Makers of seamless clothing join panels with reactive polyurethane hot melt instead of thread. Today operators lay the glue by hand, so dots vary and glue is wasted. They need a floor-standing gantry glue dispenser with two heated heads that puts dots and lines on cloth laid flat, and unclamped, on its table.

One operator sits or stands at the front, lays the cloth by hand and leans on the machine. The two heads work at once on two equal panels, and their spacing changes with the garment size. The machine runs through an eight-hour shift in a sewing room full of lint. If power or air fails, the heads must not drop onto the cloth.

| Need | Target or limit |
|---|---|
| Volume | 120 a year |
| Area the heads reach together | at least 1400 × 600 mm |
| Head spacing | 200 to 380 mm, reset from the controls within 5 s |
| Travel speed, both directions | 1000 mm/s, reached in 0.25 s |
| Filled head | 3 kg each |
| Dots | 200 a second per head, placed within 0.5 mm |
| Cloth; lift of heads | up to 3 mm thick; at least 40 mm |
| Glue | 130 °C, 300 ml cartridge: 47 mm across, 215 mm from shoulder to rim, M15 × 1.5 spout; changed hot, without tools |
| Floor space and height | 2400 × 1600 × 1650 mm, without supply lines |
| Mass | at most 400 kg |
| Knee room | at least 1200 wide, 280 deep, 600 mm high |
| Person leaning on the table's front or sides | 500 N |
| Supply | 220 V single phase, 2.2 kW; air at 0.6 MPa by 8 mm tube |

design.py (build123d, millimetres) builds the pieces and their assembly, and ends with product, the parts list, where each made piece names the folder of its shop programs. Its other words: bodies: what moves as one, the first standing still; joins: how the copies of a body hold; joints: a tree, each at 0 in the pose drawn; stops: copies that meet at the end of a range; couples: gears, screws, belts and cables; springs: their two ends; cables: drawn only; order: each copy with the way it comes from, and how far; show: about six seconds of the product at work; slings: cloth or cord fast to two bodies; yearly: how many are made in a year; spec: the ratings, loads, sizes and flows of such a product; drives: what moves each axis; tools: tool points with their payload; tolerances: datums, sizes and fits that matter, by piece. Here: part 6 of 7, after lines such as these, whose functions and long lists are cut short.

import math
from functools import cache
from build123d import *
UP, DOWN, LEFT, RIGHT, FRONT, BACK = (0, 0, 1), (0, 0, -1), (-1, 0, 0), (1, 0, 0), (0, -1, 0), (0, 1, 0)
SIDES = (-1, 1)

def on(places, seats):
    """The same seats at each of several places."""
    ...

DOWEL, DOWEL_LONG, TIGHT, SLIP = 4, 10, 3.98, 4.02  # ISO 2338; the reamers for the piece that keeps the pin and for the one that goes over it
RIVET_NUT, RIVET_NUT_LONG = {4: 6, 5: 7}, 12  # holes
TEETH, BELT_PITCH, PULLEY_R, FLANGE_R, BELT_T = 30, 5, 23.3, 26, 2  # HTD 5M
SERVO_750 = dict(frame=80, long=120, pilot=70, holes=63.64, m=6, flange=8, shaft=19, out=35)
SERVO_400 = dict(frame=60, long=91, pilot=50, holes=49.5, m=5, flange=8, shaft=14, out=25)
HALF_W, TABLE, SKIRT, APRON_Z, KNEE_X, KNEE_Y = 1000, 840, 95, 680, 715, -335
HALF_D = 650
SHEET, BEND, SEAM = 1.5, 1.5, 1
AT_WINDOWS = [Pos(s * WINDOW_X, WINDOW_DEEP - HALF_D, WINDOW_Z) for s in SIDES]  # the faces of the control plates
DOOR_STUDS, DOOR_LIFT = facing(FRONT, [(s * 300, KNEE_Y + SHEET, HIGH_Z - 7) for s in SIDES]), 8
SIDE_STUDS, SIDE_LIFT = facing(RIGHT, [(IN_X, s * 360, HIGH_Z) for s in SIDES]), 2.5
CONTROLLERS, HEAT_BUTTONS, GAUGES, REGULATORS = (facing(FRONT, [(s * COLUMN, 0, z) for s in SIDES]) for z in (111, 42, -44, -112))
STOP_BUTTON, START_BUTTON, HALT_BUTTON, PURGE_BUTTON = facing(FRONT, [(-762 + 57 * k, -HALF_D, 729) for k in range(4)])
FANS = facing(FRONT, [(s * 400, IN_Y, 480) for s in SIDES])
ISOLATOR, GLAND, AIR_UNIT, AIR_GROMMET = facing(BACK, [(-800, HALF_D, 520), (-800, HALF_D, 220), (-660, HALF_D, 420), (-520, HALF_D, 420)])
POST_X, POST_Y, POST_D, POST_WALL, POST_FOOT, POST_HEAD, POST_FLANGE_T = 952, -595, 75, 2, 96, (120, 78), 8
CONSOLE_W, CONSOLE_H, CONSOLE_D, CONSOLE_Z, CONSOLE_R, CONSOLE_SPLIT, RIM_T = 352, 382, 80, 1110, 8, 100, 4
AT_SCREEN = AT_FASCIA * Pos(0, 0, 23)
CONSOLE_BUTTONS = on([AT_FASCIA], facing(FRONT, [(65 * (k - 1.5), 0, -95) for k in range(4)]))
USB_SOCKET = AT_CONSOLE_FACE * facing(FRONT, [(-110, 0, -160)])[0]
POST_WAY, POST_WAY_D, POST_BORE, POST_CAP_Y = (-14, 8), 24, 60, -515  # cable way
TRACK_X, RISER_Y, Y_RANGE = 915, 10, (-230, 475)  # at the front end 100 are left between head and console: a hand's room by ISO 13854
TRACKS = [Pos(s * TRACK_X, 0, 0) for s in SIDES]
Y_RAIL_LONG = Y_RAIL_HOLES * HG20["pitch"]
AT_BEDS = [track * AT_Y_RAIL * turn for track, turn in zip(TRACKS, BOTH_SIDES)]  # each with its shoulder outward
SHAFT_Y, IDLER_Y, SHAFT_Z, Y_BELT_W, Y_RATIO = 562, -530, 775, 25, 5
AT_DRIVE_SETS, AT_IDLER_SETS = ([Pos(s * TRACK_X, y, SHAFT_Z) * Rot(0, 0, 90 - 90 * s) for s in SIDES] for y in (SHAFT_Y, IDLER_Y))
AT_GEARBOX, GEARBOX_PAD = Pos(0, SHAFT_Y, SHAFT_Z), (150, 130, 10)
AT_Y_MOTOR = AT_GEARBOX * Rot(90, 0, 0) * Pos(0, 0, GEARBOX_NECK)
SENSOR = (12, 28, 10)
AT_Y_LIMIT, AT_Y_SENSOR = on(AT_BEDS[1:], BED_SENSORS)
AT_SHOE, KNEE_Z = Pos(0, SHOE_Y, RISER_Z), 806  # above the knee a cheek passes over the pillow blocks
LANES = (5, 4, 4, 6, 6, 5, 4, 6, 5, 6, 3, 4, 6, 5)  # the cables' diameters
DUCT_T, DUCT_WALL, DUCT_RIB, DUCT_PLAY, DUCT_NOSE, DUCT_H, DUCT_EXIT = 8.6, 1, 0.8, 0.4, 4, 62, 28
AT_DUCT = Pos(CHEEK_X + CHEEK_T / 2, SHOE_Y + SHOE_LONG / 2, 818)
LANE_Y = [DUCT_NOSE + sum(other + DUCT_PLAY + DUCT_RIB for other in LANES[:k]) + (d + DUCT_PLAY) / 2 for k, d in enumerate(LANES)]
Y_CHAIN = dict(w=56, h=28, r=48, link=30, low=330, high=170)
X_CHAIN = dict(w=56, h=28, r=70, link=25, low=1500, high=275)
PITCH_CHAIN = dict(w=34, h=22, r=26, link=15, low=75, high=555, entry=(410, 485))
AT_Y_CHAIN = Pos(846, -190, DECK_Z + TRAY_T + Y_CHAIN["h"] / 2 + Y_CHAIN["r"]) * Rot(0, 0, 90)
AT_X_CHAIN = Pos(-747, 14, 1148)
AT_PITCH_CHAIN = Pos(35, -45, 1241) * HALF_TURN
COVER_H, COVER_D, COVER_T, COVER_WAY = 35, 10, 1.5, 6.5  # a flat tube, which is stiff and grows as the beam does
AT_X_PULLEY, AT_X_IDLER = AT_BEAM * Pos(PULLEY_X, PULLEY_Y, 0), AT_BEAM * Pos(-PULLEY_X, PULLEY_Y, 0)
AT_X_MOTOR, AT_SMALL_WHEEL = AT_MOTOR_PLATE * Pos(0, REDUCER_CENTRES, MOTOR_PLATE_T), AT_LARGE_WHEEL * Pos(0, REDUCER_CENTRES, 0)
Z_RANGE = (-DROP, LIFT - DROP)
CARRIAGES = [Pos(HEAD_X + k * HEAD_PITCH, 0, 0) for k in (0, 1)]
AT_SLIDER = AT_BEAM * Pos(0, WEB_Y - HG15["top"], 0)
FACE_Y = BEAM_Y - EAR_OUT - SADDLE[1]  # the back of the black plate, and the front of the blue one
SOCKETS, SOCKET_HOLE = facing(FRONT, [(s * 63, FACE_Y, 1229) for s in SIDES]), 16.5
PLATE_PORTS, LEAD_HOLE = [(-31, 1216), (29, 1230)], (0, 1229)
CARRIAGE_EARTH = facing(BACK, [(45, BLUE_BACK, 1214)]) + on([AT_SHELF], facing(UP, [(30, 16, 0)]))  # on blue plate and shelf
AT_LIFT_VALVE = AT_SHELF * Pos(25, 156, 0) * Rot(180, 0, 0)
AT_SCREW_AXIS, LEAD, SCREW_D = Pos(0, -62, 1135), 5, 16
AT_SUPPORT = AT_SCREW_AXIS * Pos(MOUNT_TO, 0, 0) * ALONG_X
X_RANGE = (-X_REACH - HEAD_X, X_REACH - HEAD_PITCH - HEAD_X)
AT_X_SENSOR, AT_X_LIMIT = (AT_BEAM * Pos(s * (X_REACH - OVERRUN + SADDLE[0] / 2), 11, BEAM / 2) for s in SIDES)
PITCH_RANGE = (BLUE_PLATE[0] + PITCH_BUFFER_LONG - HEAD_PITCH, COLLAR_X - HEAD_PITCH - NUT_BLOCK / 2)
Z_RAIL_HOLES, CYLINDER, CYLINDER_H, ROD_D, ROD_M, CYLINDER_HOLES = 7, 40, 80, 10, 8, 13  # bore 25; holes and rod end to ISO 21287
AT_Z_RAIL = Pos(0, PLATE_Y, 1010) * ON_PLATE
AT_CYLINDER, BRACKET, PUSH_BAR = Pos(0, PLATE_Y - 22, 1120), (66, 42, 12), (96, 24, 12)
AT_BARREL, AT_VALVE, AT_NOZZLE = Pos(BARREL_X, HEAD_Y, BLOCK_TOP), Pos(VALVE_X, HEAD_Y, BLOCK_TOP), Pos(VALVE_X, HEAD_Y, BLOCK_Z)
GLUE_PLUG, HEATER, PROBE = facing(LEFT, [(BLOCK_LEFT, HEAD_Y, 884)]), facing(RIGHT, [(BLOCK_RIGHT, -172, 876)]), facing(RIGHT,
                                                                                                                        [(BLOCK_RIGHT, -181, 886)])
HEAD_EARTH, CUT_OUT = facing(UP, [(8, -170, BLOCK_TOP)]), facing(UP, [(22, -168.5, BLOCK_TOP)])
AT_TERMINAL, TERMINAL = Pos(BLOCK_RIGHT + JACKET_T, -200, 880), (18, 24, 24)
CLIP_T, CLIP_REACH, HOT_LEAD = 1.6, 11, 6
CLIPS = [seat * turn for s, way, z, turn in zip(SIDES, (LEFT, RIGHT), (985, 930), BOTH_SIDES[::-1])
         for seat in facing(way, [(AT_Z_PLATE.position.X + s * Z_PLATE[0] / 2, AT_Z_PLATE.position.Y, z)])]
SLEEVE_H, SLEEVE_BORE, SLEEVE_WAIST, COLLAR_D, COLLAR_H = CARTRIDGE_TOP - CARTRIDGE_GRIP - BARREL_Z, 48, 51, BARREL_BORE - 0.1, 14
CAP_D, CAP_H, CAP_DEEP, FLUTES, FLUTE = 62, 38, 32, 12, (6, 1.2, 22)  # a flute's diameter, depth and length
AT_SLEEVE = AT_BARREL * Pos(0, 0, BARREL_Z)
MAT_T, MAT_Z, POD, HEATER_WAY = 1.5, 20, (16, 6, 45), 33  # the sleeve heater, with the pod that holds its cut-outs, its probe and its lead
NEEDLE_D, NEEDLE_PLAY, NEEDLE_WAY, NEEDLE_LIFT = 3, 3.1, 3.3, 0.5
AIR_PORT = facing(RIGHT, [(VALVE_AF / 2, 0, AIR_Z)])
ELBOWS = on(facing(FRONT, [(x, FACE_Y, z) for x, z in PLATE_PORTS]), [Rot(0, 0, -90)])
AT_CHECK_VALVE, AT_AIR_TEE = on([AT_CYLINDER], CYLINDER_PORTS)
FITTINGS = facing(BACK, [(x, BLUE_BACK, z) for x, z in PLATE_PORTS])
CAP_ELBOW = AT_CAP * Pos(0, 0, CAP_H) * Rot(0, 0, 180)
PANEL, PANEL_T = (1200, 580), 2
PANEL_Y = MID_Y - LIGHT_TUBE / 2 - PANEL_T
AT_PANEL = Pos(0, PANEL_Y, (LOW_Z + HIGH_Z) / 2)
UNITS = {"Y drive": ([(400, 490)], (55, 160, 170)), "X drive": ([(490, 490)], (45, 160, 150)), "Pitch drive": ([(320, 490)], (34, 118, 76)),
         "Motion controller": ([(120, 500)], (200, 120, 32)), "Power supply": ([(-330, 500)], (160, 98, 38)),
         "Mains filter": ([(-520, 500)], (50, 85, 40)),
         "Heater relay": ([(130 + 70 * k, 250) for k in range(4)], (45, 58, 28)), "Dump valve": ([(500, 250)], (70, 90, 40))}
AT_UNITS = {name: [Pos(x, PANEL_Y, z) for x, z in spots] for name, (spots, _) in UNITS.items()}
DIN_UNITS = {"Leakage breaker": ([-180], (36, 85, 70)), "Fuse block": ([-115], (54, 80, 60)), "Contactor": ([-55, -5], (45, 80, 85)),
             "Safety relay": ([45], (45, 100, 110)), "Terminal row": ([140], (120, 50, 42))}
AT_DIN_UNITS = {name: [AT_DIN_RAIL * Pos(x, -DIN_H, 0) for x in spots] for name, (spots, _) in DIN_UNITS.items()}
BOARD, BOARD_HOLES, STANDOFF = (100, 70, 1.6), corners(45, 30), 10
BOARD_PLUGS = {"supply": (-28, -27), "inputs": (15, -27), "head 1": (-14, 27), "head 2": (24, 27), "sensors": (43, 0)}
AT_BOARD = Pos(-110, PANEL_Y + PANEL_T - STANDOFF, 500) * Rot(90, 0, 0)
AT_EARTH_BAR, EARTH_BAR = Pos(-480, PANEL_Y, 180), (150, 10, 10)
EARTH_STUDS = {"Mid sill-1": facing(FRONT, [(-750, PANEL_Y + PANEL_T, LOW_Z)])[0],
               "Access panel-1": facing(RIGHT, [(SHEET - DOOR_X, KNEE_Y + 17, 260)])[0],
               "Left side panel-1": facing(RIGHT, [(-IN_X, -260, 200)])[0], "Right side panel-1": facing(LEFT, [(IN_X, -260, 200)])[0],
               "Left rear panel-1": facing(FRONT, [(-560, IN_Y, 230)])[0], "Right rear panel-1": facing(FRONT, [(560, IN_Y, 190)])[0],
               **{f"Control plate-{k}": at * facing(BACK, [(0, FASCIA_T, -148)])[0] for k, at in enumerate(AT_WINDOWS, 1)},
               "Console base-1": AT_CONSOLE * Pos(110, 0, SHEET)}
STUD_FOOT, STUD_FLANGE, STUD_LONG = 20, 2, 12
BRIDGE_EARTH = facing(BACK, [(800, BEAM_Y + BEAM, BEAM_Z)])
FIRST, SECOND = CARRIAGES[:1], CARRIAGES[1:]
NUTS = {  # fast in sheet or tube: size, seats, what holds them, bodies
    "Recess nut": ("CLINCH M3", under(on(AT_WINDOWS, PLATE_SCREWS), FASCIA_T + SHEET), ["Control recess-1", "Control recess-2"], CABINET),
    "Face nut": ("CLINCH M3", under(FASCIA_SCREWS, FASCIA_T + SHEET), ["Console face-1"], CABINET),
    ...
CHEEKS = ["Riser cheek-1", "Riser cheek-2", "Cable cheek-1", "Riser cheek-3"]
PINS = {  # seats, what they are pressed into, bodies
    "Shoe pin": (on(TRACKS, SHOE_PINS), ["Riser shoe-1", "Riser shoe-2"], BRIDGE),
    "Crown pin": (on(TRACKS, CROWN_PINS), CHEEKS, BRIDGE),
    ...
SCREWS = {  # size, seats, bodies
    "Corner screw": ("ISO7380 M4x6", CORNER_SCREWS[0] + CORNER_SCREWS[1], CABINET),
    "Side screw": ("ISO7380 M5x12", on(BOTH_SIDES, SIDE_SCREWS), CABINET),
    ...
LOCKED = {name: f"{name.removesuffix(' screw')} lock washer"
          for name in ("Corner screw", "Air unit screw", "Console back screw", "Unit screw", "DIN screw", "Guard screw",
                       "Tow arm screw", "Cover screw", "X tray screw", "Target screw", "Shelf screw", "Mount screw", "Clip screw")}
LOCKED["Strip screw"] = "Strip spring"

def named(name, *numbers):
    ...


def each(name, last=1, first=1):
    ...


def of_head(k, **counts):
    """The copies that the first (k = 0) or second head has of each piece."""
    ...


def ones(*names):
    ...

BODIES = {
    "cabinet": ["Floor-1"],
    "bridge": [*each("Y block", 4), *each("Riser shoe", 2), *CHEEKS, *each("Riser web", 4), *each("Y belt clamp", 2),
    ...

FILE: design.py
BODIES["carriage 1"] += ["Home switch-3",
                         *ones("Pitch buffer", "X belt pad", "X belt clamp", "Chain anchor", "Pitch chain", "Screw mount", "Pitch motor",
                               "Screw support", "Shelf bushing")]
BODIES["carriage 2"] += ones("Ball nut", "Nut block", "Target nut")


def shared_out(name, seats, among):
    """Each copy, with the one of among that it falls to."""
    return [(copy, among[k * len(among) // len(seats)]) for k, copy in enumerate(each(name, len(seats)))]


for fastener, (_, seats, *_, bodies) in (SCREWS | NUTS | {washer: SCREWS[screw] for screw, washer in LOCKED.items()}).items():
    for copy, body in shared_out(fastener, seats, bodies):
        BODIES[body].append(copy)
for pin, (seats, _, bodies) in PINS.items():
    for copy, body in shared_out(pin, seats, bodies):
        BODIES[body].append(copy)


def joined(how, *pairs):
    """Each pair is one copy and the copies that are joined to it."""
    return [[a, b, how] for a, others in pairs for b in others]


def pairwise(how, these, those):
    return [[a, b, how] for a, b in zip(these, those)]


STRIPS = [*each("Track strip", 3), *ones("Short track strip", "Edge strip", "Short edge strip")]
STRIP_BARS = each("Track strip bar", 4) + each("Edge strip bar", 2)
DIN_COPIES = [copy for name, (spots, _) in DIN_UNITS.items() for copy in each(name, len(spots))]
JOINS = [
    # MIG welds on the frame, stitch welds on the skins, TIG on post and console
    *joined("weld", ("Side sill-1", ["Leg-1", "Leg-2", "Door sill-1", "Mid sill-1", "Floor-1"]),
            ("Side sill-2", ["Leg-3", "Leg-4", "Door sill-1", "Mid sill-1", "Floor-1"]),
            ("Track tube-1", ["Leg-1", "Leg-2", "Lintel-1", "Mid tie-1", "Drive pad-1", "Idler pad-1"]),
            ("Track tube-2", ["Leg-3", "Leg-4", "Lintel-1", "Mid tie-1", "Drive pad-2", "Idler pad-2"]),
            ("Rear tube-1", ["Leg-2", "Leg-4", "Foot plate-2", "Foot plate-4"]),
            ("Rear tube-2", ["Leg-2", "Leg-4", "Gearbox pad-1", *named("Table stub", 3, 6, 9, 12)]),
            ("Lintel-1", [*named("Table stub", 1, 4, 7, 10), "Y chain tray-1", "Soffit-1"]),
            ("Mid tie-1", [*named("Table stub", 2, 5, 8, 11), "Y chain tray-1"]),
            *[(f"Table bearer-{k}", each("Table stub", 3 * k, 3 * k - 2)) for k in (1, 2, 3, 4)],
            *[(f"Ledge bar-{k}", each("Table bearer", 4)) for k in (1, 2)],
            ("Left pedestal-1", ["Leg-1", "Control recess-1", "Pedestal floor-1", "Knee wall-1", "Apron-1", "Soffit-1"]),
            ("Right pedestal-1", ["Leg-3", "Control recess-2", "Pedestal floor-2", "Knee wall-1", "Apron-1", "Soffit-1"]),
            ("Knee wall-1", ["Door sill-1"]), ("Apron-1", ["Soffit-1"]),
            ("Cover backing-1", ["Corner cap-1"]), ("Cover backing-2", ["Post cap-1"]), ("Post-1", ["Post foot-1", "Post head-1"]),
            ("Console base-1", ["Console hood-1", "Console face-1", "Console rim-1"]), ("Console hood-1", ["Console face-1", "Console rim-1"])),
    *pairwise("weld", each("Leg", 4), ["Corner cap-1", "Corner cap-2", "Post cap-1", "Corner cap-3"]),
    *pairwise("weld", named("Leg", 1, 3), named("Foot plate", 1, 3)),
    *pairwise("weld", named("Side sill", 1, 1, 2, 2), each("Foot plate", 4)),
    *pairwise("weld", STRIPS, STRIP_BARS),
    *[[copy, host, "press"] for name, (seats, hosts, _) in PINS.items() for copy, host in shared_out(name, seats, hosts)],
    *pairwise("weld", each("Earth stud", len(EARTH_STUDS)), EARTH_STUDS),  # projection welded before coating; foot and thread stay bare
    *[[copy, host, "press" if size.startswith("CLINCH") else "crimp"] for name, (size, seats, hosts, _) in NUTS.items()
      for copy, host in shared_out(name, seats, hosts)],
    *pairwise("press", ["Post bushing-1", "Shelf bushing-1", *each("Lead bushing", 2)], ["Post cap-1", "Chain shelf-1", *each("Blue plate", 2)]),
    *pairwise("glue", each("Glass pad", 4), each("Table bearer", 4)),
    *pairwise("glue", each("Pressure switch window", 4), each("Pressure switch", 4)),
    *joined("glue", ("Foam tape-1", ones("Touch panel", "Touch glass"))),
    *joined("rests", ("Glass top-1", each("Glass pad", 4)), ("Cloth-1", ["Glass top-1"])),
    *pairwise("snap", each("Temperature controller", 4) + each("Pressure switch", 4), named("Control plate", 1, 1, 2, 2) * 2),
    *pairwise("snap", DIN_COPIES, ["DIN rail-1"] * len(DIN_COPIES)),
    *pairwise("press", each("Standoff", 4), ["Electrical plate-1"] * 4),
    *pairwise("press", each("Y bearing outer ring", 8), named("Pillow block", 1, 1, 2, 2, 3, 3, 4, 4)),
    *pairwise("snap", each("Circlip", 4), each("Pillow block", 4)),
    *pairwise("press", each("Y bearing inner ring", 8), named("Drive shaft", 1, 1, 2, 2) + named("Idler shaft", 1, 1, 2, 2)),
    *joined("press", ("X idler-1", each("X bearing outer ring", 2)), ("Idler pin-1", ["Idler fork-1"]),
            ("Drive housing-1", each("Pulley bearing outer ring", 2)), ("X pulley shaft-1", each("Pulley bearing inner ring", 2))),
    *joined("clamp", ("Y coupling-1", ["Y gearbox output-1", "Line shaft-1"]), ("Y coupling-2", ["Y gearbox output-1", "Line shaft-2"]),
            ("Y coupling-3", ["Drive shaft-1", "Line shaft-1"]), ("Y coupling-4", ["Drive shaft-2", "Line shaft-2"]),
            ("Pitch coupling-1", ["Pitch rotor-1", "Ball screw-1"]),
            ("Y gearbox input-1", ["Y rotor-1"]), ("Motor pulley-1", ["X rotor-1"])),
    *pairwise("clamp", each("Barrel strap", 2), each("Barrel", 2)),
    *pairwise("glue", each("Barrel sleeve", 2), each("Sleeve heater", 2)),  # by the mat's own adhesive
    *pairwise("press", each("Needle", 2) + each("Valve seat", 2), each("Piston", 2) + each("Nozzle", 2)),
]


# Risers and beam are screwed up square, their dowel holes reamed through both pieces, and the pieces marked as a set
TOGETHER = [*[[cheek, other] for cheek in ("Riser cheek", "Cable cheek") for other in ("Riser shoe", "Right crown")], ["Riser cheek", "Left crown"],
            ["Left crown", "Beam"], ["Right crown", "Beam"]]


def spot(place, *offset):
    return list((place * Pos(*offset or (0, 0, 0))).position)


def joint(name, kind, base, moves, at, axis, **more):
    return {"name": name, "type": kind, "on": base, "moves": moves, "at": at, "axis": list(axis), **more}


JOINTS = [
    joint("y", "slide", "cabinet", "bridge", spot(TRACKS[1] * AT_SHOE), BACK, range=Y_RANGE),
    joint("x", "slide", "bridge", "carriage 1", spot(FIRST[0] * AT_SLIDER), RIGHT, range=X_RANGE),
    joint("pitch", "slide", "carriage 1", "carriage 2", spot(SECOND[0] * AT_SCREW_AXIS), RIGHT, range=PITCH_RANGE),
    *[joint(f"z{k}", "slide", f"carriage {k}", f"head {k}", spot(at * AT_Z_RAIL), UP, range=Z_RANGE) for k, at in enumerate(CARRIAGES, 1)],
    *[joint(f"needle {k}", "slide", f"head {k}", f"needle {k}", spot(at * AT_VALVE), UP, range=(0, NEEDLE_LIFT))
      for k, at in enumerate(CARRIAGES, 1)],
    joint("cross shaft", "hinge", "cabinet", "cross shaft", spot(AT_GEARBOX), RIGHT),
    joint("y rotor", "hinge", "cabinet", "y rotor", spot(AT_Y_MOTOR), BACK),
    joint("left idler", "hinge", "cabinet", "left idler", spot(AT_IDLER_SETS[0]), RIGHT),
    joint("right idler", "hinge", "cabinet", "right idler", spot(AT_IDLER_SETS[1]), RIGHT),
    joint("x pulley", "hinge", "bridge", "x pulley", spot(AT_X_PULLEY), UP),
    joint("x rotor", "hinge", "bridge", "x rotor", spot(AT_X_MOTOR), UP),
    joint("x idler", "hinge", "bridge", "x idler", spot(AT_X_IDLER), UP),
    joint("ball screw", "hinge", "carriage 1", "ball screw", spot(FIRST[0] * AT_SUPPORT), RIGHT),
]
STOPS = [{"joint": name, "at": at, "between": pair} for name, at, pair in [
    ("y", Y_RANGE[0], ["Riser shoe-1", "Y buffer-1"]), ("y", Y_RANGE[1], ["Riser shoe-1", "Y buffer-3"]),
    ("x", X_RANGE[0], ["Slider-1", "End buffer-1"]), ("x", X_RANGE[1], ["Slider-2", "End buffer-3"]),
    ("pitch", PITCH_RANGE[0], ["Blue plate-2", "Pitch buffer-1"]), ("pitch", PITCH_RANGE[1], ["Nut block-1", "Stop collar-1"]),
    *[(f"z{k}", at, [f"Lift rod-{k}", f"Lift cylinder-{k}"]) for k in (1, 2) for at in Z_RANGE],
    *[(f"needle {k}", 0, [f"Needle-{k}", f"Valve seat-{k}"]) for k in (1, 2)],
    *[(f"needle {k}", NEEDLE_LIFT, [f"Piston-{k}", f"Stroke screw-{k}"]) for k in (1, 2)]]]
TURN_PER_MM = 360 / (TEETH * BELT_PITCH)
# Each long belt is an open length whose ends meet in its clamp
COUPLES = [
    {"follows": "cross shaft", "drive": "y", "ratio": TURN_PER_MM, "between": ["Y pulley-2", "Y belt clamp-2"], "belt": "Y belt-2"},
    {"follows": "left idler", "drive": "cross shaft", "between": ["Y pulley-3", "Y pulley-1"], "belt": "Y belt-1"},
    {"follows": "right idler", "drive": "cross shaft", "between": ["Y pulley-4", "Y pulley-2"], "belt": "Y belt-2"},
    {"follows": "y rotor", "drive": "cross shaft", "ratio": Y_RATIO, "between": ["Y gearbox input-1", "Y gearbox output-1"], "unit": True},
    {"follows": "x pulley", "drive": "x", "ratio": TURN_PER_MM, "between": ["X pulley-1", "X belt pad-1"], "belt": "X belt-1"},
    {"follows": "x idler", "drive": "x pulley", "between": ["X idler-1", "X pulley-1"], "belt": "X belt-1"},
    {"follows": "x rotor", "drive": "x pulley", "between": ["Motor pulley-1", "Reducer pulley-1"], "belt": "Reducer belt-1"},
    {"follows": "ball screw", "drive": "pitch", "ratio": -360 / LEAD, "between": ["Ball screw-1", "Ball nut-1"], "unit": True},
]
# Force = motor torque x ratio x 0.95 over the pulley's pitch radius of 23.9; the cylinders work at 0.6 MPa, and 50 N of a needle's force go to its spring
# A lift cylinder's brake is its check valve, which keeps the air under the piston until the other port has pressure
DRIVES = [
    {"joint": "y", "by": ["Y motor-1", "Y rotor-1"], "rated": 475, "peak": 1400, "speed": 1000, "brake": False},
    {"joint": "x", "by": ["X motor-1", "X rotor-1"], "rated": 150, "peak": 450, "speed": 1000, "brake": False},
    {"joint": "pitch", "by": ["Pitch motor-1", "Pitch rotor-1"], "rated": 500, "peak": 900, "speed": 80, "brake": False},
    *[{"joint": f"z{k}", "by": [f"Lift cylinder-{k}", f"Lift rod-{k}"], "rated": 225, "peak": 245, "speed": 100, "brake": True} for k in (1, 2)],
    *[{"joint": f"needle {k}", "by": [f"Valve body-{k}", f"Piston-{k}"], "rated": 165, "peak": 180, "speed": 250, "brake": False} for k in (1, 2)],
]


def put(what, way=UP, travel=60, **more):
    return {"put": [what] if isinstance(what, str) else what, "from": list(way), "travel": travel, **more}


def steer(what, *path):
    return {"put": [what] if isinstance(what, str) else what, "path": [list(move) for move in path]}


def drive(name, first=1, last=None, travel=None):
    """Screws go in along their axes, after their lock washers, one step for each direction."""
    size, seats, _ = SCREWS[name]
    ways = {}
    for n, place in list(enumerate(seats, 1))[first - 1:last]:
        ways.setdefault(tuple(round(v) for v in place.z_axis.direction), []).append(n)
    return [put(named(piece, *numbers), way, travel or int(size.split("x")[-1]) + 1)
            for way, numbers in ways.items() for piece in (LOCKED.get(name), name) if piece]


def drive_nth(name, k, sets=2):
    n = len(SCREWS[name][1]) // sets
    return drive(name, (k - 1) * n + 1, k * n)


def fix(name, k=1, sets=1):
    """Clinch and rivet nuts go in along their axes: the k-th of so many equal sets."""
    seats, ways = NUTS[name][1], {}
    for n in range((k - 1) * len(seats) // sets, k * len(seats) // sets):
        ways.setdefault(tuple(round(v) for v in seats[n].z_axis.direction), []).append(f"{name}-{n + 1}")
    return [put(names, way, RIVET_NUT_LONG + 1) for way, names in ways.items()]


def pinned(name, host):
    """The dowels that are pressed into one piece."""
    seats, hosts, _ = PINS[name]
    return [put(copy, [round(v) for v in place.z_axis.direction], DOWEL_LONG)
            for (copy, keeper), place in zip(shared_out(name, seats, hosts), seats) if keeper == host]


def earth(host):
    n, way = list(EARTH_STUDS).index(host) + 1, [round(v) for v in EARTH_STUDS[host].z_axis.direction]
    return [put(f"Earth stud-{n}", way, 15), put(f"Earth nut-{n}", way, 15)]


def group(name, *steps):
    return {"group": name, "steps": [step for some in steps for step in (some if isinstance(some, list) else [some])]}


def button(colour, n):
    return [f"{colour} button-{n}", f"{colour} cap-{n}"]


def pulley_group(k):
    """One bearing is pressed down to the lip, with the block on the anvil; the shaft follows through the pulley, then the other bearing."""
    shaft, outward = (named("Drive shaft", 1, 2) + named("Idler shaft", 1, 2))[k - 1], RIGHT if k % 2 == 0 else LEFT
    first, second = ([f"Y bearing inner ring-{n}", f"Y bearing outer ring-{n}"] for n in (2 * k - 1, 2 * k))
    return [group(f"shaft {k}", put(shaft), put(f"Key-{k}", UP, 10)),
            group(f"pulley set {k}", put(f"Pillow block-{k}"), steer(first, (20 * outward[0], 0, 0), (0, 0, 60)), put(f"Y pulley-{k}"),
                  put(f"@shaft {k}", outward, 110), drive("Y pulley screw", k, k), put(second, outward, 20), put(f"Circlip-{k}", outward, 10))]


def control_group(k):
    pair = (2 * k - 1, 2 * k)
    return group(f"controls {k}", put(f"Control plate-{k}"), earth(f"Control plate-{k}"), put(named("Temperature controller", *pair), FRONT, 80),
                 *[[put([f"Pressure switch-{n}", f"Pressure switch window-{n}"], FRONT, 40), put(button("Heat", n), FRONT),
                    put(f"Panel nut-{n}", BACK),
                    put([f"Regulator-{n}", f"Regulator knob-{n}"], BACK), put(f"Regulator nut-{n}", FRONT)] for n in pair])


def head_groups(k):
    def n(name):
        return f"{name}-{k}"

    return [
        group(f"valve body {k}", put(n("Valve body")),
              *[put(f"{name}-{copy}", way, 50) for copy, way in ((2 * k - 1, DOWN), (2 * k, UP)) for name in ("Stem seal", "Guide bush")]),
        group(f"nozzle {k}", put(n("Nozzle")), put(n("Valve seat"), UP, 20)),
        group(f"needle {k}", put(n("Piston")), put(n("Needle"), DOWN, 20), put(n("Piston seal"), UP, 10)),
        group(f"cap {k}", put(n("Barrel cap")), put(n("Cap elbow"), UP, 15), put(n("Coupling nut"), DOWN, CAP_DEEP),
              put(n("Cap gasket"), DOWN, CAP_DEEP)),
        group(f"valve {k}", put(n("Valve block")), drive_nth("Glue plug", k), drive_nth("Head earth screw", k),
              put(n("Nozzle seal"), DOWN, 5), put(f"@nozzle {k}", DOWN, 15),
              put([n("Inlet seal"), n("Body seal")], UP, 5), put(n("Inlet adapter"), UP, 15), put(n("Spout seal"), UP, 5),
              put(n("Block heater"), RIGHT), drive_nth("Heater screw", k), put(n("Thermal cut-out"), UP, 10),
              put(f"@valve body {k}", UP, 15), drive_nth("Valve screw", k),
              put(f"@needle {k}", UP, 100), put(n("Valve spring")), put(n("Valve bonnet"), UP, 25), put(n("Stroke locknut"), UP, 10),
              put(n("Stroke screw")), put(n("Jet solenoid"), RIGHT, 10), put(n("Banjo screw"), RIGHT, 30),
              put(n("Valve jacket"), FRONT), drive_nth("Jacket screw", k), put(n("Block probe"), RIGHT, 15),
              put(n("Head terminal"), RIGHT, 10), drive_nth("Terminal screw", k),
              # The sleeve is screwed home bare, since the heater's pod can't turn past the valve; the mat is then wrapped on, with its pod to the rear
              put(n("Barrel sleeve"), UP, 15), {"put": [n("Sleeve heater")], "in_place": "wound"}, put(n("Barrel"), UP, SLEEVE_H + 5)),
        group(f"head plate {k}", put(n("Head plate")), put(n("Barrel cradle"), FRONT, 10), drive_nth("Cradle screw", k),
              put(f"Lead clip-{2 * k - 1}", LEFT, 10), put(f"Lead clip-{2 * k}", RIGHT, 10), drive_nth("Clip screw", k)),
        group(f"cylinder {k}", put(n("Cylinder bracket")), put([n("Lift cylinder"), n("Lift rod")], UP, 90), drive_nth("Cylinder screw", k),
              put(n("Rod locknut"), DOWN, 20), put(n("Push bar"), DOWN, 15),
              put([n("Check valve"), n("Air tee")], RIGHT, 10))]


def both(name):
    return each(name, 2)


def track(k):
    return [put(f"Track bed-{k}"), put(f"Y rail-{k}"), *drive_nth("Y rail screw", k), put(named("Y block", 2 * k - 1, 2 * k), FRONT, 450)]


BENCH = [
    *[some for k in (1, 2, 3, 4) for some in pulley_group(k)], control_group(1), control_group(2), *head_groups(1), *head_groups(2),
    *[group(f"pedestal {k}", put(f"Control recess-{k}"), fix("Recess nut", k, 2), put(f"{side} pedestal-1", FRONT))
      for k, side in ((1, "Left"), (2, "Right"))],
    *[group(f"{side.lower()} side", put(f"{side} side panel-1"), earth(f"{side} side panel-1"), put(named("Handle", 2 * k - 1, 2 * k), way),
            drive_nth("Handle screw", k, 3)) for k, side, way in ((2, "Left", LEFT), (3, "Right", RIGHT))],
    *[group(strip, put(strip), put(bar, DOWN, 5)) for strip, bar in zip(STRIPS, STRIP_BARS)],
    *[group(host, put(host), pinned(name, host)) for name, (_, hosts, _) in PINS.items() for host in hosts],
    *[group(f"stop {k}", put(f"Stop block-{k}"), put(named("Y buffer", 2 * k - 1, 2 * k), BACK if k % 2 else FRONT, 10)) for k in (1, 2, 3, 4)],
    group("track 1", track(1)),
    group("track 2", track(2), put(ones("Home switch", "Limit switch")), drive("Sensor screw", 1, 2), drive("Limit screw", 1, 2)),
    group("y tray", put("Y chain tray-1"), fix("Y chain nut", 1, 2)), group("tow arm", put("Tow arm-1"), fix("Y chain nut", 2, 2)),
    group("x tray", put("X chain tray-1"), fix("X tray nut")), group("face", put("Console face-1"), fix("Face nut")),
    group("post", put("Post foot-1"), put("Post-1"), put("Post head-1")),
    group("console", put("Console base-1"), earth("Console base-1"), put("Console hood-1"), put("@face", FRONT), put("Console rim-1", BACK),
          put("Console fascia-1", FRONT), drive("Fascia screw"),
          put(ones("Touch panel", "Foam tape", "Touch glass"), FRONT), drive("Screen screw"), put(button("Amber", 2), FRONT),
          put(button("Green", 2), FRONT), put(button("Red", 2), FRONT),
          put(["Selector-1", "Selector knob-1"], FRONT), put(each("Panel nut", 12, 9), BACK), put("USB socket-1", BACK), drive("USB screw")),
    group("electrics", put("Electrical plate-1"), fix("Plate nut"), put(each("Standoff", 4), BACK, 15), put("Valve board-1", FRONT),
          drive("Board screw"),
          put([copy for name, (spots, _) in UNITS.items() for copy in each(name, len(spots))], FRONT), drive("Unit screw"),
          put("DIN rail-1", FRONT), drive("DIN screw"),
          put(DIN_COPIES, FRONT), put("Earth bar-1", FRONT), drive("Earth bar screw")),
    group("door", put("Access panel-1"), earth("Access panel-1"), put(both("Handle"), FRONT), drive_nth("Handle screw", 1, 3)),
    group("right rear", put("Right rear panel-1"), earth("Right rear panel-1"), put("Fan-2", FRONT), drive_nth("Fan screw", 2)),
    group("left rear", put("Left rear panel-1"), earth("Left rear panel-1"), put("Fan-1", FRONT), drive_nth("Fan screw", 1),
          put(ones("Isolator", "Mains gland", "Air gland", "Air unit"), BACK, 70),
          put(each("Panel nut", 15, 13), FRONT, 70), drive("Air unit screw")),
    group("y motor", put(ones("Y gearbox", "Y gearbox input", "Y gearbox output")), put(ones("Y motor", "Y rotor"), FRONT), drive("Y motor screw")),
    group("x idler", put("X idler-1"), put(["X bearing outer ring-1", "X bearing inner ring-1"], DOWN, 15), put("Idler spacer-3", UP, 15),
          put(["X bearing outer ring-2", "X bearing inner ring-2"], UP, 15)),
    group("fork", put("Idler fork-1"), put("@x idler", RIGHT), put(both("Idler spacer"), RIGHT), put("Idler pin-1")),
    group("idler housing", put("Idler housing-1"), put(both("End buffer"), RIGHT, 10)),
    group("drive housing", put("Drive housing-1"), put(named("End buffer", 3, 4), LEFT, 10)),
    group("x shaft", put("X pulley shaft-1"), put("Key-5", RIGHT, 10)),
    group("x motor", put(ones("X motor", "X rotor")), put("Motor plate-1", DOWN, 30), drive("X motor screw"), put("Motor pulley-1", DOWN, 30)),
    group("beam", put("Beam-1"), put("X rail-1", FRONT), drive("X rail screw"), put(each("X block", 4), LEFT, 1000),
          put("@Slider-1", FRONT), put("@Slider-2", FRONT), drive("Slider screw"), put("X belt pad-1", FRONT),
          put("@idler housing", LEFT), put("@drive housing", RIGHT), drive("Housing screw"), put("@fork", LEFT, 100),
          steer(ones("Pulley bearing inner ring", "Pulley bearing outer ring"), (0, 0, 20), (100, 0, 0)), put("X pulley-1", RIGHT, 100),
          put("@x shaft", UP, 80), put(["Pulley bearing inner ring-2", "Pulley bearing outer ring-2"], UP, 35),
          drive("X pulley screw"), put("Reducer case-1"), drive("Case screw"), put("Reducer spacer-1"), steer("Reducer key-1", (6, 0, 0), (0, 0, 30)),
          put("Reducer pulley-1"), put("Shaft end lock washer-1"), drive("Shaft end screw"), put("Reducer belt-1"), put("@x motor"),
          drive("Motor plate screw"), {"put": ["X belt-1"], "in_place": "threaded"}, put("X belt clamp-1", FRONT), drive("X clamp screw"),
          put("Housing lid-1", LEFT), put("Housing lid-2", RIGHT), drive("Lid screw"), drive("Draw screw"), drive("Fork lock screw"),
          put("Beam cover-1", FRONT), drive("Cover screw", travel=COVER_D + 10), put(each("X buffer", 4), FRONT),
          put("@Saddle-1", FRONT), put("@Saddle-2", FRONT), drive("Saddle screw"), put("@x tray", BACK), drive("X tray screw"),
          drive("Bridge earth screw"), put(["Home switch-2", "Limit switch-2"]), drive("Sensor screw", 3, 4), drive("Limit screw", 3, 4)),
    group("pitch screw", put(ones("Ball screw", "Ball nut")), put("@Nut block-1", RIGHT, 100), drive("Nut screw"),
          put("Stop collar-1", RIGHT, 20), drive("Collar screw"),
          put(ones("Screw support", "Screw support race"), LEFT, 70), put("Screw locknut-1", LEFT, 30), put("Pitch coupling-1", LEFT, 30),
          put("@Screw mount-1", LEFT, 70), drive("Support screw")),
    group("shelf 1", put("Chain shelf-1"), fix("Shelf nut", 1, 2), put("Shelf bushing-1", UP, 10)),
    group("shelf 2", put("Chain shelf-2"), fix("Shelf nut", 2, 2), drive("Target screw"), put("Target nut-1", DOWN, 10)),
    *[group(f"blue plate {k}", put(f"Blue plate-{k}"), put(f"Lead bushing-{k}", BACK, 10), put(f"@shelf {k}", BACK),
            drive_nth("Shelf screw", k), put(f"Lift valve-{k}"), drive_nth("Lift valve screw", k),
            drive_nth("Carriage earth screw", k), put(of_head(k - 1, Socket=2, Air_elbow=2), FRONT, 20),
            put(of_head(k - 1, Socket_nut=2, Air_fitting=2), BACK, 20)) for k in (1, 2)],
    group("pitch drive", put("@pitch screw"), put("@blue plate 1", FRONT, 200), put("@blue plate 2", FRONT, 200), drive("Mount screw"),
          put(ones("Pitch motor", "Pitch rotor"), LEFT), drive("Stepper screw"),
          put("Home switch-3"), drive("Sensor screw", 5, 6), put("Chain anchor-1"), drive("Anchor screw"), put("Pitch buffer-1", RIGHT, 10)),
]
ORDER = BENCH + group(
    "machine",
    # The weldment
    put("Floor-1"), put(both("Side sill")), put(named("Leg", 2, 4), BACK), put(named("Leg", 1, 3), FRONT),
    put(ones("Door sill", "Mid sill", "Rear tube"), UP, 800),
    put(each("Foot plate", 4)), put("Track tube-1", LEFT, 120), put("Track tube-2", RIGHT, 120),
    put(["Lintel-1", "Mid tie-1", "Rear tube-2"], UP, 200),
    put([*both("Drive pad"), *both("Idler pad"), *each("Table stub", 12), "Gearbox pad-1"], UP, 160), put("@y tray", UP, 160), put(each("Table bearer", 4)),
    put(both("Ledge bar")), put([*each("Corner cap", 3), "Post cap-1"]),
    put(both("Cover backing"), FRONT), put(both("Pedestal floor"), DOWN), put("@pedestal 1", FRONT, 330), put("@pedestal 2", FRONT, 330),
    put("Knee wall-1", DOWN, 600), put("Soffit-1", FRONT, 330), put("Apron-1", FRONT, 100),
    earth("Mid sill-1"),
    # After powder coating: rivet nuts, feet and electrics
    fix("Side rivet nut"), fix("Rear rivet nut"), fix("Door rivet nut"), fix("Plate rivet nut"), fix("Stud rivet nut"), fix("Bed rivet nut"),
    put("Post bushing-1", UP, 10),
    put(each("Foot nut", 4), DOWN), *[put([f"Foot-{k}", f"Foot pad-{k}"], DOWN, 70) for k in (1, 2, 3, 4)],
    {**steer("@electrics", (0, 0, 62), (0, -800, 0)),
     "turn": {"at": [0, PANEL_Y, AT_PANEL.position.Z - PANEL[1] / 2], "axis": list(RIGHT), "angle": 42}},
    drive("Plate screw"), put("@controls 1", FRONT, 120), put("@controls 2", FRONT, 120), drive("Control plate screw"),
    put(ones("Emergency stop", "Emergency stop head"), FRONT), put(button("Green", 1), FRONT), put(button("Red", 1), FRONT),
    put(button("Amber", 1), FRONT), put(each("Panel nut", 8, 5), BACK),
    # Y tracks
    put(each("Bed shim", 20), UP, 5), put("@track 1", UP, 160), put("@track 2", UP, 160), put(each("Bed washer", 20), UP, 5), drive("Bed screw"),
    put("@y motor", UP, 150), drive("Gearbox screw"), put("Y coupling-1", LEFT, 30), put("Y coupling-2", RIGHT, 30),
    put("Line shaft-1", LEFT, 950), put("Line shaft-2", RIGHT, 950),
    put("Y coupling-3", LEFT, 200), put("Y coupling-4", RIGHT, 200), *[put(f"@pulley set {k}", LEFT if k % 2 else RIGHT, 160) for k in (1, 2, 3, 4)],
    put(each("Pillow washer", 16), UP, 5), drive("Pillow screw", travel=150), put(both("Jack bar")), drive("Jack bar screw"),
    put(each("Jack screw", 4), BACK, 26),
    *[put(f"@stop {k}", UP, 150) for k in (1, 2, 3, 4)], drive("Stop screw"),
    put("@Riser shoe-1", UP, 120), put("@Riser shoe-2", UP, 120), drive("Shoe screw"), {"put": both("Y belt"), "in_place": "threaded"},
    steer("Y belt clamp-1", (0, 0, 1), (-110, 0, 0)), steer("Y belt clamp-2", (0, 0, 1), (110, 0, 0)), drive("Y clamp screw"),
    *[steer(f"@{cheek}", (7 * s, 0, 0), (0, 0, 130)) for cheek, s in zip(CHEEKS, SIDES * 2)], drive("Cheek screw"),
    put("@tow arm", UP, 100), *[steer(both(f"Tow arm {piece}"), (-14, 0, 0), (0, -50, 0), (0, 0, 120)) for piece in ("lock washer", "screw")],
    {"put": ["Y chain-1"], "in_place": "threaded"}, drive("Y chain screw"),
    *[put(f"@{strip}", UP, 160) for strip in STRIPS], drive("Strip screw"),
    # Bridge
    put("Cable duct-1", BACK, 130), drive("Duct screw"), put(each("Riser web", 4), UP, 140), drive("Web screw"),
    put("@Left crown-1"), put("@Right crown-1"), drive("Crown screw"), put("Cable guard-1", LEFT), drive("Guard screw"),
    put("@beam"), drive("Beam screw"), put("@Back plate-1", FRONT), put("@Back plate-2", FRONT), drive("Back plate screw"),
    steer("@pitch drive", (0, 7, 0), (0, 0, 60)), drive("Blue plate screw"),
    # Heads
    put(both("Z rail"), FRONT), drive("Z rail screw"), put(each("Z block", 4), UP, 180), put("@head plate 1", FRONT),
    put("@head plate 2", FRONT), drive("Head plate screw"),
    # The push bar's screws are tightened last, after the head has been run up and down its rail: their play lets the bar follow the rod
    put("@cylinder 1", FRONT), put("@cylinder 2", FRONT), drive("Bracket screw"), drive("Push bar screw"), put(both("Heat barrier"), FRONT),
    put("@valve 1", FRONT), put("@valve 2", FRONT), drive("Block screw"), put(both("Barrel strap"), FRONT), drive("Strap screw"),
    put(both("Glue cartridge"), UP, 220), put("@cap 1", UP, 40), put("@cap 2", UP, 40),
    # The chains are laid in by hand
    {"put": ["X chain-1"], "in_place": "threaded"}, drive("X chain screw"), {"put": ["Pitch chain-1"], "in_place": "threaded"},
    drive("Pitch chain screw"),
    # Table, console and panels
    put(each("Glass pad", 4), UP, 15), steer("Glass top-1", (0, 0, 12), (0, -1300, 0)), put("@post"),
    steer(named("Post screw", 1, 3), (0, 0, 20), (0, -80, 0)),

    steer(named("Post screw", 2, 4), (0, 0, 20), (0, 80, 0)), put("@console"), steer("Console clamp-1", (0, 0, 15), (0, 100, 0)),
    steer(each("Console screw", 4), (0, 0, 25), (0, 100, 0)),
    put("Console back-1", BACK), drive("Console back screw"), put("Left corner cover-1", FRONT), put("Right corner cover-1", FRONT),
    drive("Corner screw"),
    *[put(named("Panel stud", k, k + 1), way, 15) for k, way in ((1, LEFT), (3, RIGHT), (5, FRONT))],
    *[steer(f"@{side} side", (0, 0, SIDE_LIFT), (60 * s, 0, 0)) for side, s in zip(("left", "right"), SIDES)], drive("Side screw"),
    put("@left rear", BACK, 100), put("@right rear", BACK, 100), drive("Rear screw"), drive("Door pin screw"),
    steer("@door", (0, 0, DOOR_LIFT), (0, -400, 0)), drive("Door screw"), put("Cloth-1", FRONT, 900))["steps"]

WIRE_Y, LANE, LAYERS, WIDEST_BEND = -140, 6.5, (-4, 4), 75  # cable ways
# From the Y chain the cables fan out side by side, rise to pass over the drive's coupling, and sweep up into the duct
FAN_SLANT, FAN_RISE = 21, 0.4  # each turns so far before its cell; rise from lane to lane
SWEEP_END, SWEEP_H = 3.5, 3.5  # above the duct's foot; in diameters of the cable
AIR, HOT, HOT_AIR, EARTH = "#17181a plastic", "black silicone rubber", "#17181a PTFE plastic", "#8cb020 plastic"


def cable(d, *legs, finish="black rubber"):
    """Each leg is a body and the corners that the cable rounds on it."""
    bodies, points = zip(*[(body, Vector(p)) for body, some in legs for p in some])
    ways = [(b - a).normalized() for a, b in zip(points, points[1:])]
    ways = [ways[0], *ways, ways[-1]]
    bent, through = [a.dot(b) < 0.99999 for a, b in zip(ways, ways[1:])], []
    for k, (body, p) in enumerate(zip(bodies, points)):
        reach = min(WIDEST_BEND, *[(points[j] - p).length / (1 + bent[j]) for j in (k - 1, k + 1)]) if bent[k] else 0
        for at, way in ((p - ways[k] * reach, ways[k]), (p + ways[k + 1] * reach, ways[k + 1])):
            if not through or (at - Vector(through[-1][1])).length > 1:
                through.append([body, [round(v, 2) for v in at], [round(v, 4) for v in way]])
    return {"d": d, "finish": finish, "through": through}


def lead(*points):
    """From a terminal to the plane in front of the electrical plate, where the looms run."""
    return [*points, (points[-1][0], WIRE_Y, points[-1][2])]


def terminal(name, across=0, side=1, k=0):
    """A terminal on the upper (1) or lower (-1) side of a unit."""
    if name in DIN_UNITS:
        _, h, d = DIN_UNITS[name][1]
        return lead(*[spot(AT_DIN_UNITS[name][k], across, -0.4 * d, side * (h / 2 + out)) for out in (0, 30)])
    _, h, d = UNITS[name][1]
    return lead(spot(AT_UNITS[name][k], across, -d - 8, side * (h / 2 - 10)))


def earth_terminal(way):
    return lead(spot(AT_EARTH_BAR, 10 * way - 55, -EARTH_BAR[1], 0))


def stud_tip(host):
    return [spot(EARTH_STUDS[host], 0, 0, STUD_LONG + out) for out in (0, 30)]


def board_terminal(name):
    return lead(spot(AT_BOARD, *BOARD_PLUGS[name], BOARD[2]))


def behind(place, deep, across=0):
    return spot(place, across, 0, -deep)


def wire(d, start, end, **more):
    return cable(d, ("cabinet", start + end[::-1]), **more)


def in_chain(place, chain, across, layer):
    """The lower end, the two corners of the bend and the upper end of one lane."""
    r = chain["r"] - layer
    return [spot(place, x, across, z) for x, z in ((chain["low"], -r), (-r, -r), (-r, r), (chain["high"], r))]


def to_bridge(start, lane):
    """Through the Y chain, up between the strips in its cell of the duct, and out of that behind the guard."""
    *fixed, end = in_chain(AT_Y_CHAIN, Y_CHAIN, (lane // 2 - 3) * LANE, LAYERS[lane % 2])
    (x, y, z), cell = fixed[0], AT_DUCT * Pos(0, LANE_Y[lane], 0)
    return [("cabinet", [*start, (x, WIRE_Y, 610), (x, y + 50, 610), (x, y + 50, z), *fixed]),
            ("bridge", [end, (x, cell.position.Y - FAN_SLANT, end[2] + FAN_RISE * lane),
                        *[spot(cell, 0, 0, up) for up in (SWEEP_END - SWEEP_H * LANES[lane], SWEEP_END)],
                        *[spot(cell, out, 0, up) for out, up in ((0, DUCT_EXIT), (0, DUCT_EXIT + 10), (-13, DUCT_H - 8), (-13, 95))]])]


def to_carriage(start, lane):
    *fixed, end = in_chain(AT_X_CHAIN, X_CHAIN, (lane // 2 - 3) * LANE, LAYERS[lane % 2])
    x, y, z = fixed[0]
    return [*to_bridge(start, lane), ("bridge", [(x + 45, y + 15, 1015), (x + 35, y, z), *fixed]), ("carriage 1", [end])]


def on_carriage(k, *points, body="carriage"):
    return f"{body} {k}", [spot(CARRIAGES[k - 1], *p) for p in points]


def on_head(k, *points):
    return on_carriage(k, *points, body="head")


def to_first(start, lane, turn, *points):
    """Ends on carriage 1: it runs on to x = turn, and from there through the points."""
    legs = to_carriage(start, lane)
    return [*legs, on_carriage(1, (turn, *legs[-1][1][0][1:]), *points)]


def to_second(start, lane, across, layer, turn, *points):
    """Ends on carriage 2, by way of the pitch chain."""
    *carried, (_, y, z) = in_chain(AT_PITCH_CHAIN, PITCH_CHAIN, across, layer)
    return [*to_first(start, lane, -5, (12, y, 1228), (45, y, z), (75, y, z)), ("carriage 2", carried[::-1]),
            on_carriage(2, (turn, *carried[0][1:]), *points)]


def from_console(lane, *points):
    """Down the post and through the right pedestal."""
    x, y = POST_X + POST_WAY[0] + 3.5 * (lane % 3 - 1), POST_Y + POST_WAY[1] + 5 * (lane // 3) - 3
    return lead(*points, (x, y, CONSOLE_Z + 50), (x, y, TABLE - 20), (x, y, 760), (860, y, 760), (860, -420, 740), (860, -420, 600 - 5 * lane))


def round_plate(*points):
    """From the rear room, round the end of the electrical plate."""
    x, _, z = points[-1]
    return lead(*points, (math.copysign(PANEL[0] / 2 + 80, x), 300, z))


def plug(place, motor, k, out=0):
    """A motor's power (0) or encoder (1) plug."""
    return spot(place, -motor["frame"] / 2 - 13 - out, 0, (0.45, 0.85)[k] * motor["long"])


def valve_port(across, out=0):
    return spot(AT_LIFT_VALVE, across, 8 + out, -14)


def head_leads(k):
    (left, right), lift, (hole_x, hole_z) = [spot(s) for s in SOCKETS], spot(FITTINGS[1], 0, 0, 16), LEAD_HOLE
    down, up = ([[spot(place, 19 + out, 0, 10) for out in (0, reach)] for place in places]
                for places, reach in ((ELBOWS, 16), ((AT_CHECK_VALVE, AT_AIR_TEE), 12)))
    jet, pod = AT_VALVE * AIR_PORT[0], spot(AT_SLEEVE, 0, SLEEVE_WAIST / 2 + MAT_T + POD[1], HEATER_WAY)
    clips = [Vector(spot(clip, CLIP_REACH, 0, CLIP_T + HOT_LEAD / 2)) for clip in CLIPS]

    def clipped(k):
        return [tuple(clips[k] + (0, 0, z)) for z in (45, 5, -5)]

    def to_way(z):
        return spot(AT_TERMINAL, TERMINAL[0] / 2 + 2, TERMINAL[1] / 2, z)

    def by_hole(across, dx, dz):
        return [valve_port(across), valve_port(across, 25),
                *[(hole_x + dx, y, hole_z + dz + over) for y, over in ((-10, 6), (-68, 6), (FACE_Y + 14, 0), (FACE_Y - 2, 0), (FACE_Y - 16, 0))]]

    return [
        cable(5, on_carriage(k, *[(x, FACE_Y + out, z)
                                  for x, out, z in ((left[0], 16, left[2]), (left[0], 50, 1238), (right[0], 50, 1238), (right[0], 16, right[2]))])),
        cable(HOT_LEAD, on_carriage(k, (left[0], FACE_Y - 30, left[2]), (left[0], FACE_Y - 55, left[2]), (-135, -155, 1120)),
              on_head(k, *clipped(0), (clips[0].X, clips[0].Y, pod[2]), (pod[0], clips[0].Y, pod[2]), pod), finish=HOT),
        cable(HOT_LEAD, on_carriage(k, (right[0], FACE_Y - 30, right[2]), (right[0], FACE_Y - 55, right[2]), (92, -165, 1080)),
              on_head(k, *clipped(1), (clips[1].X, clips[1].Y, AT_TERMINAL.position.Z), spot(AT_TERMINAL, TERMINAL[0] / 2, TERMINAL[1] / 2, 0)),
              finish=HOT),
        *[cable(2, on_head(k, spot(part[0], 0, 0, out), spot(part[0], 0, 0, out + 9), to_way(z)), finish=HOT)
          for part, out, z in ((HEATER, 0, -10), (PROBE, 6, 6))],
        cable(2, on_head(k, *[spot(CUT_OUT[0], x, 0, z) for x, z in ((0, 8), (0, 20), (40, 20), (40, -26))], to_way(-6)), finish=HOT),
        cable(2, on_head(k, *[spot(HEAD_EARTH[0], x, 0, z) for x, z in ((0, 1.6), (0, 14), (50, 14), (50, -10))], to_way(10)),
              finish="#8cb020 silicone rubber"),
        *[cable(2, on_carriage(k, *start, *[spot(screw, 0, 0, out) for out in (18, 2.2)]), finish=EARTH)
          for screw, start in zip(CARRIAGE_EARTH, ([spot(SOCKETS[1], 0, 0, out) for out in (-16, -30)], [spot(CARRIAGE_EARTH[0], 0, 0, 2.2)]))],
        cable(4, on_carriage(k, *down[0], (-85, -150, 1175)), on_head(k, *[spot(CAP_ELBOW, 19 + out, 0, 10) for out in (30, 0)]), finish=HOT_AIR),
        cable(4, on_carriage(k, *[spot(place, 0, 0, out) for place, out in ((AT_AIR_TEE, 18), (AT_AIR_TEE, 42), (AT_CHECK_VALVE, 42),
                                                                            (AT_CHECK_VALVE, 18))]), finish=AIR),
        cable(4, on_carriage(k, *down[1], *up[0][::-1]), finish=AIR),
        cable(4, on_carriage(k, valve_port(5), valve_port(5, 25), (lift[0], -10, lift[2]), lift), finish=AIR),
        cable(4, on_carriage(k, *by_hole(15, 3, 3), (30, -136, 1238), up[1][0]), finish=AIR),
        cable(4, on_carriage(k, *by_hole(30, 3, -3), (48, -150, 1200), (50, -165, 1100)),
              on_head(k, (45, -222, 1000), spot(jet, -30, 0, 13), spot(jet, -8, 0, 13)), finish="#b8bcc4 PTFE plastic"),
        cable(3, on_carriage(k, *by_hole(-30, -3, 3), (42, -160, 1205), (56, -160, 1090)),
              on_head(k, (60, -172, 1015), spot(jet, 0, 52, 13), spot(jet, 0, 38, 13))),
        cable(3, on_carriage(k, *by_hole(-38, -3, -3), (-9, -156, 1222), spot(AT_CYLINDER, -9, -CYLINDER / 2, CYLINDER_H)))]


PEDESTAL_CONTROLLERS, PEDESTAL_BUTTONS, PEDESTAL_GAUGES, PEDESTAL_REGULATORS = (on(AT_WINDOWS, row)
                                                                                for row in (CONTROLLERS, HEAT_BUTTONS, GAUGES, REGULATORS))
GLUE_AIR, VALVE_AIR = ([lead(behind(place, 38, 10)) for place in PEDESTAL_REGULATORS[k::2]] for k in (0, 1))
SOCKET_BACKS, GLUE_FITTING = [spot(place, 0, 0, -16) for place in SOCKETS], [spot(FITTINGS[0], 0, 0, out) for out in (45, 16)]

# Supply rails
#   220 V 10 A: mains cord, isolator, filter, 16 A leakage breaker, fuse block
#   earth: bar on the plate; from it one wire to the frame, each panel, each control plate, the console and the bridge, and one to the
#     terminal row, from where it goes on in each motor cable, and in each heater cable to screws of their own on blue plate, shelf and
#     valve block. The coat is left off under those screws and under the sockets' nuts
#   220 V 6 A (fuse 10 A): both contactors, Y drive (5 A rated, 17 A peak to the motor), X drive (2.8 A rated, 10 A peak)
#   220 V 2.8 A (fuse 6 A): both contactors, terminal row, four heat buttons, and from each its temperature controller and its heater relay
#   24 V 8 A (fuse 2 A, 200 W supply): terminal row; controller, touch panel, valve board, safety relay, fans, switches;
#     the pitch drive by the contactors' third poles
#   air 0.6 MPa: air unit, dump valve, and for each head a glue regulator and a valve regulator
# Y motor and encoder: Y drive, own cables. X motor and encoder: X drive, by the Y chain. Pitch motor and encoder: pitch drive, by the Y and X chains.
# Lift valves and jet solenoids: valve board, by each head's signal cable. That also has 0 V and a core for the reed switch, and on
#   head 1 one for the pitch home switch; the board passes these three on to the controller.
# Sleeve and block heaters with their probes: heater relays and temperature controllers, by each head's heater cable and its two sockets.
#   Each heater has a cut-out in series, which acts if its relay fails shut.
# Home and limit switches, pressure switches and the buttons of apron and console: 24 V controller inputs; no mains goes up the post.
# X, Y and pitch have no brake: belts and ball screw are level.
# Emergency stop: two channels to the safety relay. At once it tells controller and servo drives to brake, which takes 0.1 s from 1 m/s,
#   and drops the dump valve: the springs shut the needles, and the check valves keep the heads where they are. After 0.2 s it drops the two
#   contactors, which are in series. The green button on the apron resets it, if the mirror contacts of both have closed.
# Fans: terminal row.
# All cables are tied at the chains' end brackets and run in slotted ducts on the plate
CABLES = [
    cable(10, ("cabinet", [(GLAND.position.X, HALF_D + 140, 5), spot(GLAND, 0, 0, 90), spot(GLAND, 0, 0, 26), behind(GLAND, 10),
                           behind(GLAND, 120), behind(ISOLATOR, 120, 5), behind(ISOLATOR, 56, 5)])),
    *[wire(3, start, earth_terminal(way), finish=EARTH) for way, start in enumerate([
        round_plate(behind(GLAND, 10), behind(GLAND, 60)), round_plate(*stud_tip("Left rear panel-1")),
        *[lead(*stud_tip(host)) for host in ("Mid sill-1", "Left side panel-1", "Control plate-1", "Access panel-1", "Control plate-2",
                                             "Right side panel-1")],
        round_plate(*stud_tip("Right rear panel-1")),
        from_console(5, stud_tip("Console base-1")[0], spot(EARTH_STUDS["Console base-1"], 0, 0, 50 - SHEET)),
        terminal("Terminal row", -10, -1)])],
    cable(3, *to_bridge(earth_terminal(11), 10), ("bridge", [spot(BRIDGE_EARTH[0], 0, 0, out) for out in (50, 2.2)]), finish=EARTH),
    wire(7, round_plate(behind(ISOLATOR, 56, -5), behind(ISOLATOR, 160, -5)), terminal("Mains filter")),
    *[wire(4, terminal(*a), terminal(*b)) for a, b in [
        (("Mains filter", 0, -1), ("Leakage breaker",)), (("Leakage breaker", 0, -1), ("Fuse block", 0, -1)),
        (("Fuse block", -18), ("Power supply", -40, -1)), (("Power supply", 40, -1), ("Terminal row", -50)),
        (("Terminal row", -40), ("Motion controller", -60, -1)), (("Terminal row", -50, -1), ("Safety relay", 0, -1)),
        (("Fuse block", 18), ("Contactor", -12)), (("Fuse block", 0), ("Contactor", 0)), (("Terminal row", -30), ("Contactor", 12)),
        *[(("Contactor", pole, -1), ("Contactor", pole, 1, 1)) for pole in (-12, 0, 12)],
        (("Contactor", -12, -1, 1), ("Y drive", 10)), (("Contactor", -12, -1, 1), ("X drive", 8)),
        (("Contactor", 0, -1, 1), ("Terminal row", 10, -1)), (("Contactor", 12, -1, 1), ("Pitch drive", 6)),
        *[(("Safety relay", 6 * k - 18), ("Contactor", 19, 1, k)) for k in (0, 1)],
        (("Safety relay", 6), ("Dump valve", -15)), (("Safety relay", 12), ("Motion controller", 66, -1)),
        (("Safety relay", 18), ("Y drive", 0)), (("Safety relay", 18, -1), ("X drive", 0)),
        (("Motion controller", 20), ("Pitch drive", -6)), (("Motion controller", 40), ("Y drive", -10)), (("Motion controller", 60), ("X drive", -8)),
        *[(("Heater relay", 8, 1, k), ("Terminal row", 20 + 10 * k)) for k in range(4)]]],
    wire(4, terminal("Terminal row", -20), board_terminal("supply")), wire(5, terminal("Motion controller", -60), board_terminal("inputs")),
    wire(4, terminal("Motion controller", -40), board_terminal("sensors")),
    *[wire(3, round_plate(spot(fan, s * 60, 0, 12), spot(fan, s * 120, 0, 12)), terminal("Terminal row", -30 + 5 * s, -1))
      for s, fan in zip(SIDES, FANS)],
    # Controls
    *[wire(5, lead(behind(place, 70, 10)), terminal("Heater relay", 0, -1, k)) for k, place in enumerate(PEDESTAL_CONTROLLERS)],
    *[wire(4, lead(behind(place, 70, -10)), terminal("Terminal row", 20 + 10 * k, -1)) for k, place in enumerate(PEDESTAL_CONTROLLERS)],
    *[cable(3, ("cabinet", [behind(button, 46, 5), behind(button, 100, 5), behind(place, 100), behind(place, 70)]))
      for button, place in zip(PEDESTAL_BUTTONS, PEDESTAL_CONTROLLERS)],
    *[wire(3, lead(behind(button, 46, across)), end) for k, button in enumerate(PEDESTAL_BUTTONS)
      for across, end in ((0, terminal("Terminal row", 10, -1)), (-5, terminal("Heater relay", -8, 1, k)))],
    *[wire(3, lead(behind(place, 30, 7)), terminal("Motion controller", -45 + 8 * k, -1)) for k, place in enumerate(PEDESTAL_GAUGES)],
    *[wire(4, lead(behind(button, 46, 5), behind(button, 110, 5), (-700 + 8 * k, -420, 729), (-700 + 8 * k, -230, 729),
                   (-700 + 8 * k, -230, 600)), end) for k, (button, end) in enumerate([
        (STOP_BUTTON, terminal("Safety relay")), (START_BUTTON, terminal("Safety relay", -6)),
        *[(place, terminal("Motion controller", x)) for place, x in ((START_BUTTON, -45), (HALT_BUTTON, -37), (PURGE_BUTTON, -29))]])],
    *[wire(3, from_console(k, behind(place, 46, 5), behind(place, 68, 5)), terminal("Motion controller", -20 + 8 * k))
      for k, place in enumerate(CONSOLE_BUTTONS)],
    wire(5, from_console(4, spot(AT_SCREEN, -14, 38, -50), spot(AT_SCREEN, -14, 62, -50)), terminal("Motion controller", 12)),
    cable(4, ("cabinet", [behind(USB_SOCKET, 31), behind(USB_SOCKET, 62), spot(AT_SCREEN, -105, 62, -50), spot(AT_SCREEN, -105, 38, -50)])),
    # Air
    wire(8, round_plate(*[spot(AIR_UNIT, x, 0, z) for x, z in ((35, 28), (62, 28), (62, 90))], spot(AIR_GROMMET, 0, 0, 90),
                        spot(AIR_GROMMET, 0, 0, 26), behind(AIR_GROMMET, 10), behind(AIR_GROMMET, 120)),
         terminal("Dump valve", 15), finish=AIR),
    *[wire(6, terminal("Dump valve", 12 * k - 18, -1), lead(behind(place, 38, -10)), finish=AIR) for k, place in enumerate(PEDESTAL_REGULATORS)],
    *[cable(4, ("cabinet", [behind(place, 38), behind(place, 70), behind(gauge, 70), behind(gauge, 30)]), finish=AIR)
      for place, gauge in zip(PEDESTAL_REGULATORS, PEDESTAL_GAUGES)],
    # Axes; the Y switches' cables pass between the bed's ends and the pads, and both X switches share one cable
    *[wire(d, lead(plug(AT_Y_MOTOR, SERVO_750, k), plug(AT_Y_MOTOR, SERVO_750, k, 50 - 15 * k), (15 * k - 103, 250, 720),
                   (15 * k - 103, 0, 720), (400, -20, 610 + 10 * k))[:-1] + [(470, WIRE_Y, 600)],
           terminal("Y drive", 20 * k - 10, -1)) for k, d in enumerate((7, 5))],
    *[wire(3, lead(*[spot(switch, 0, y, 5) for y in (SENSOR[1] / 2, SENSOR[1] / 2 + 12)],
                   *[spot(AT_BEDS[1], x, s * (Y_RAIL_LONG / 2 + 3), z) for x, z in ((60, -9), (-54, -9), (-64, -9), (-64, -100))]),
           terminal("Motion controller", 26 + 4 * s, -1)) for s, switch in zip(SIDES, (AT_Y_LIMIT, AT_Y_SENSOR))],
    *[cable(d, *to_bridge(terminal("X drive", 16 * k - 8, -1), 12 + k),
            ("bridge", [(830 - 8 * k, 60, 1035), *[plug(AT_X_MOTOR, SERVO_400, k, out) for out in (40 + 8 * k, 0)]])) for k, d in enumerate((6, 5))],
    cable(4, *to_bridge(terminal("Motion controller", 40, -1), 11),
          ("bridge", [(845, 0, 1030), spot(AT_X_LIMIT, 0, 70, 12), spot(AT_X_LIMIT, 0, 30, 3), spot(AT_X_LIMIT, 0, SENSOR[1] / 2, 3)])),
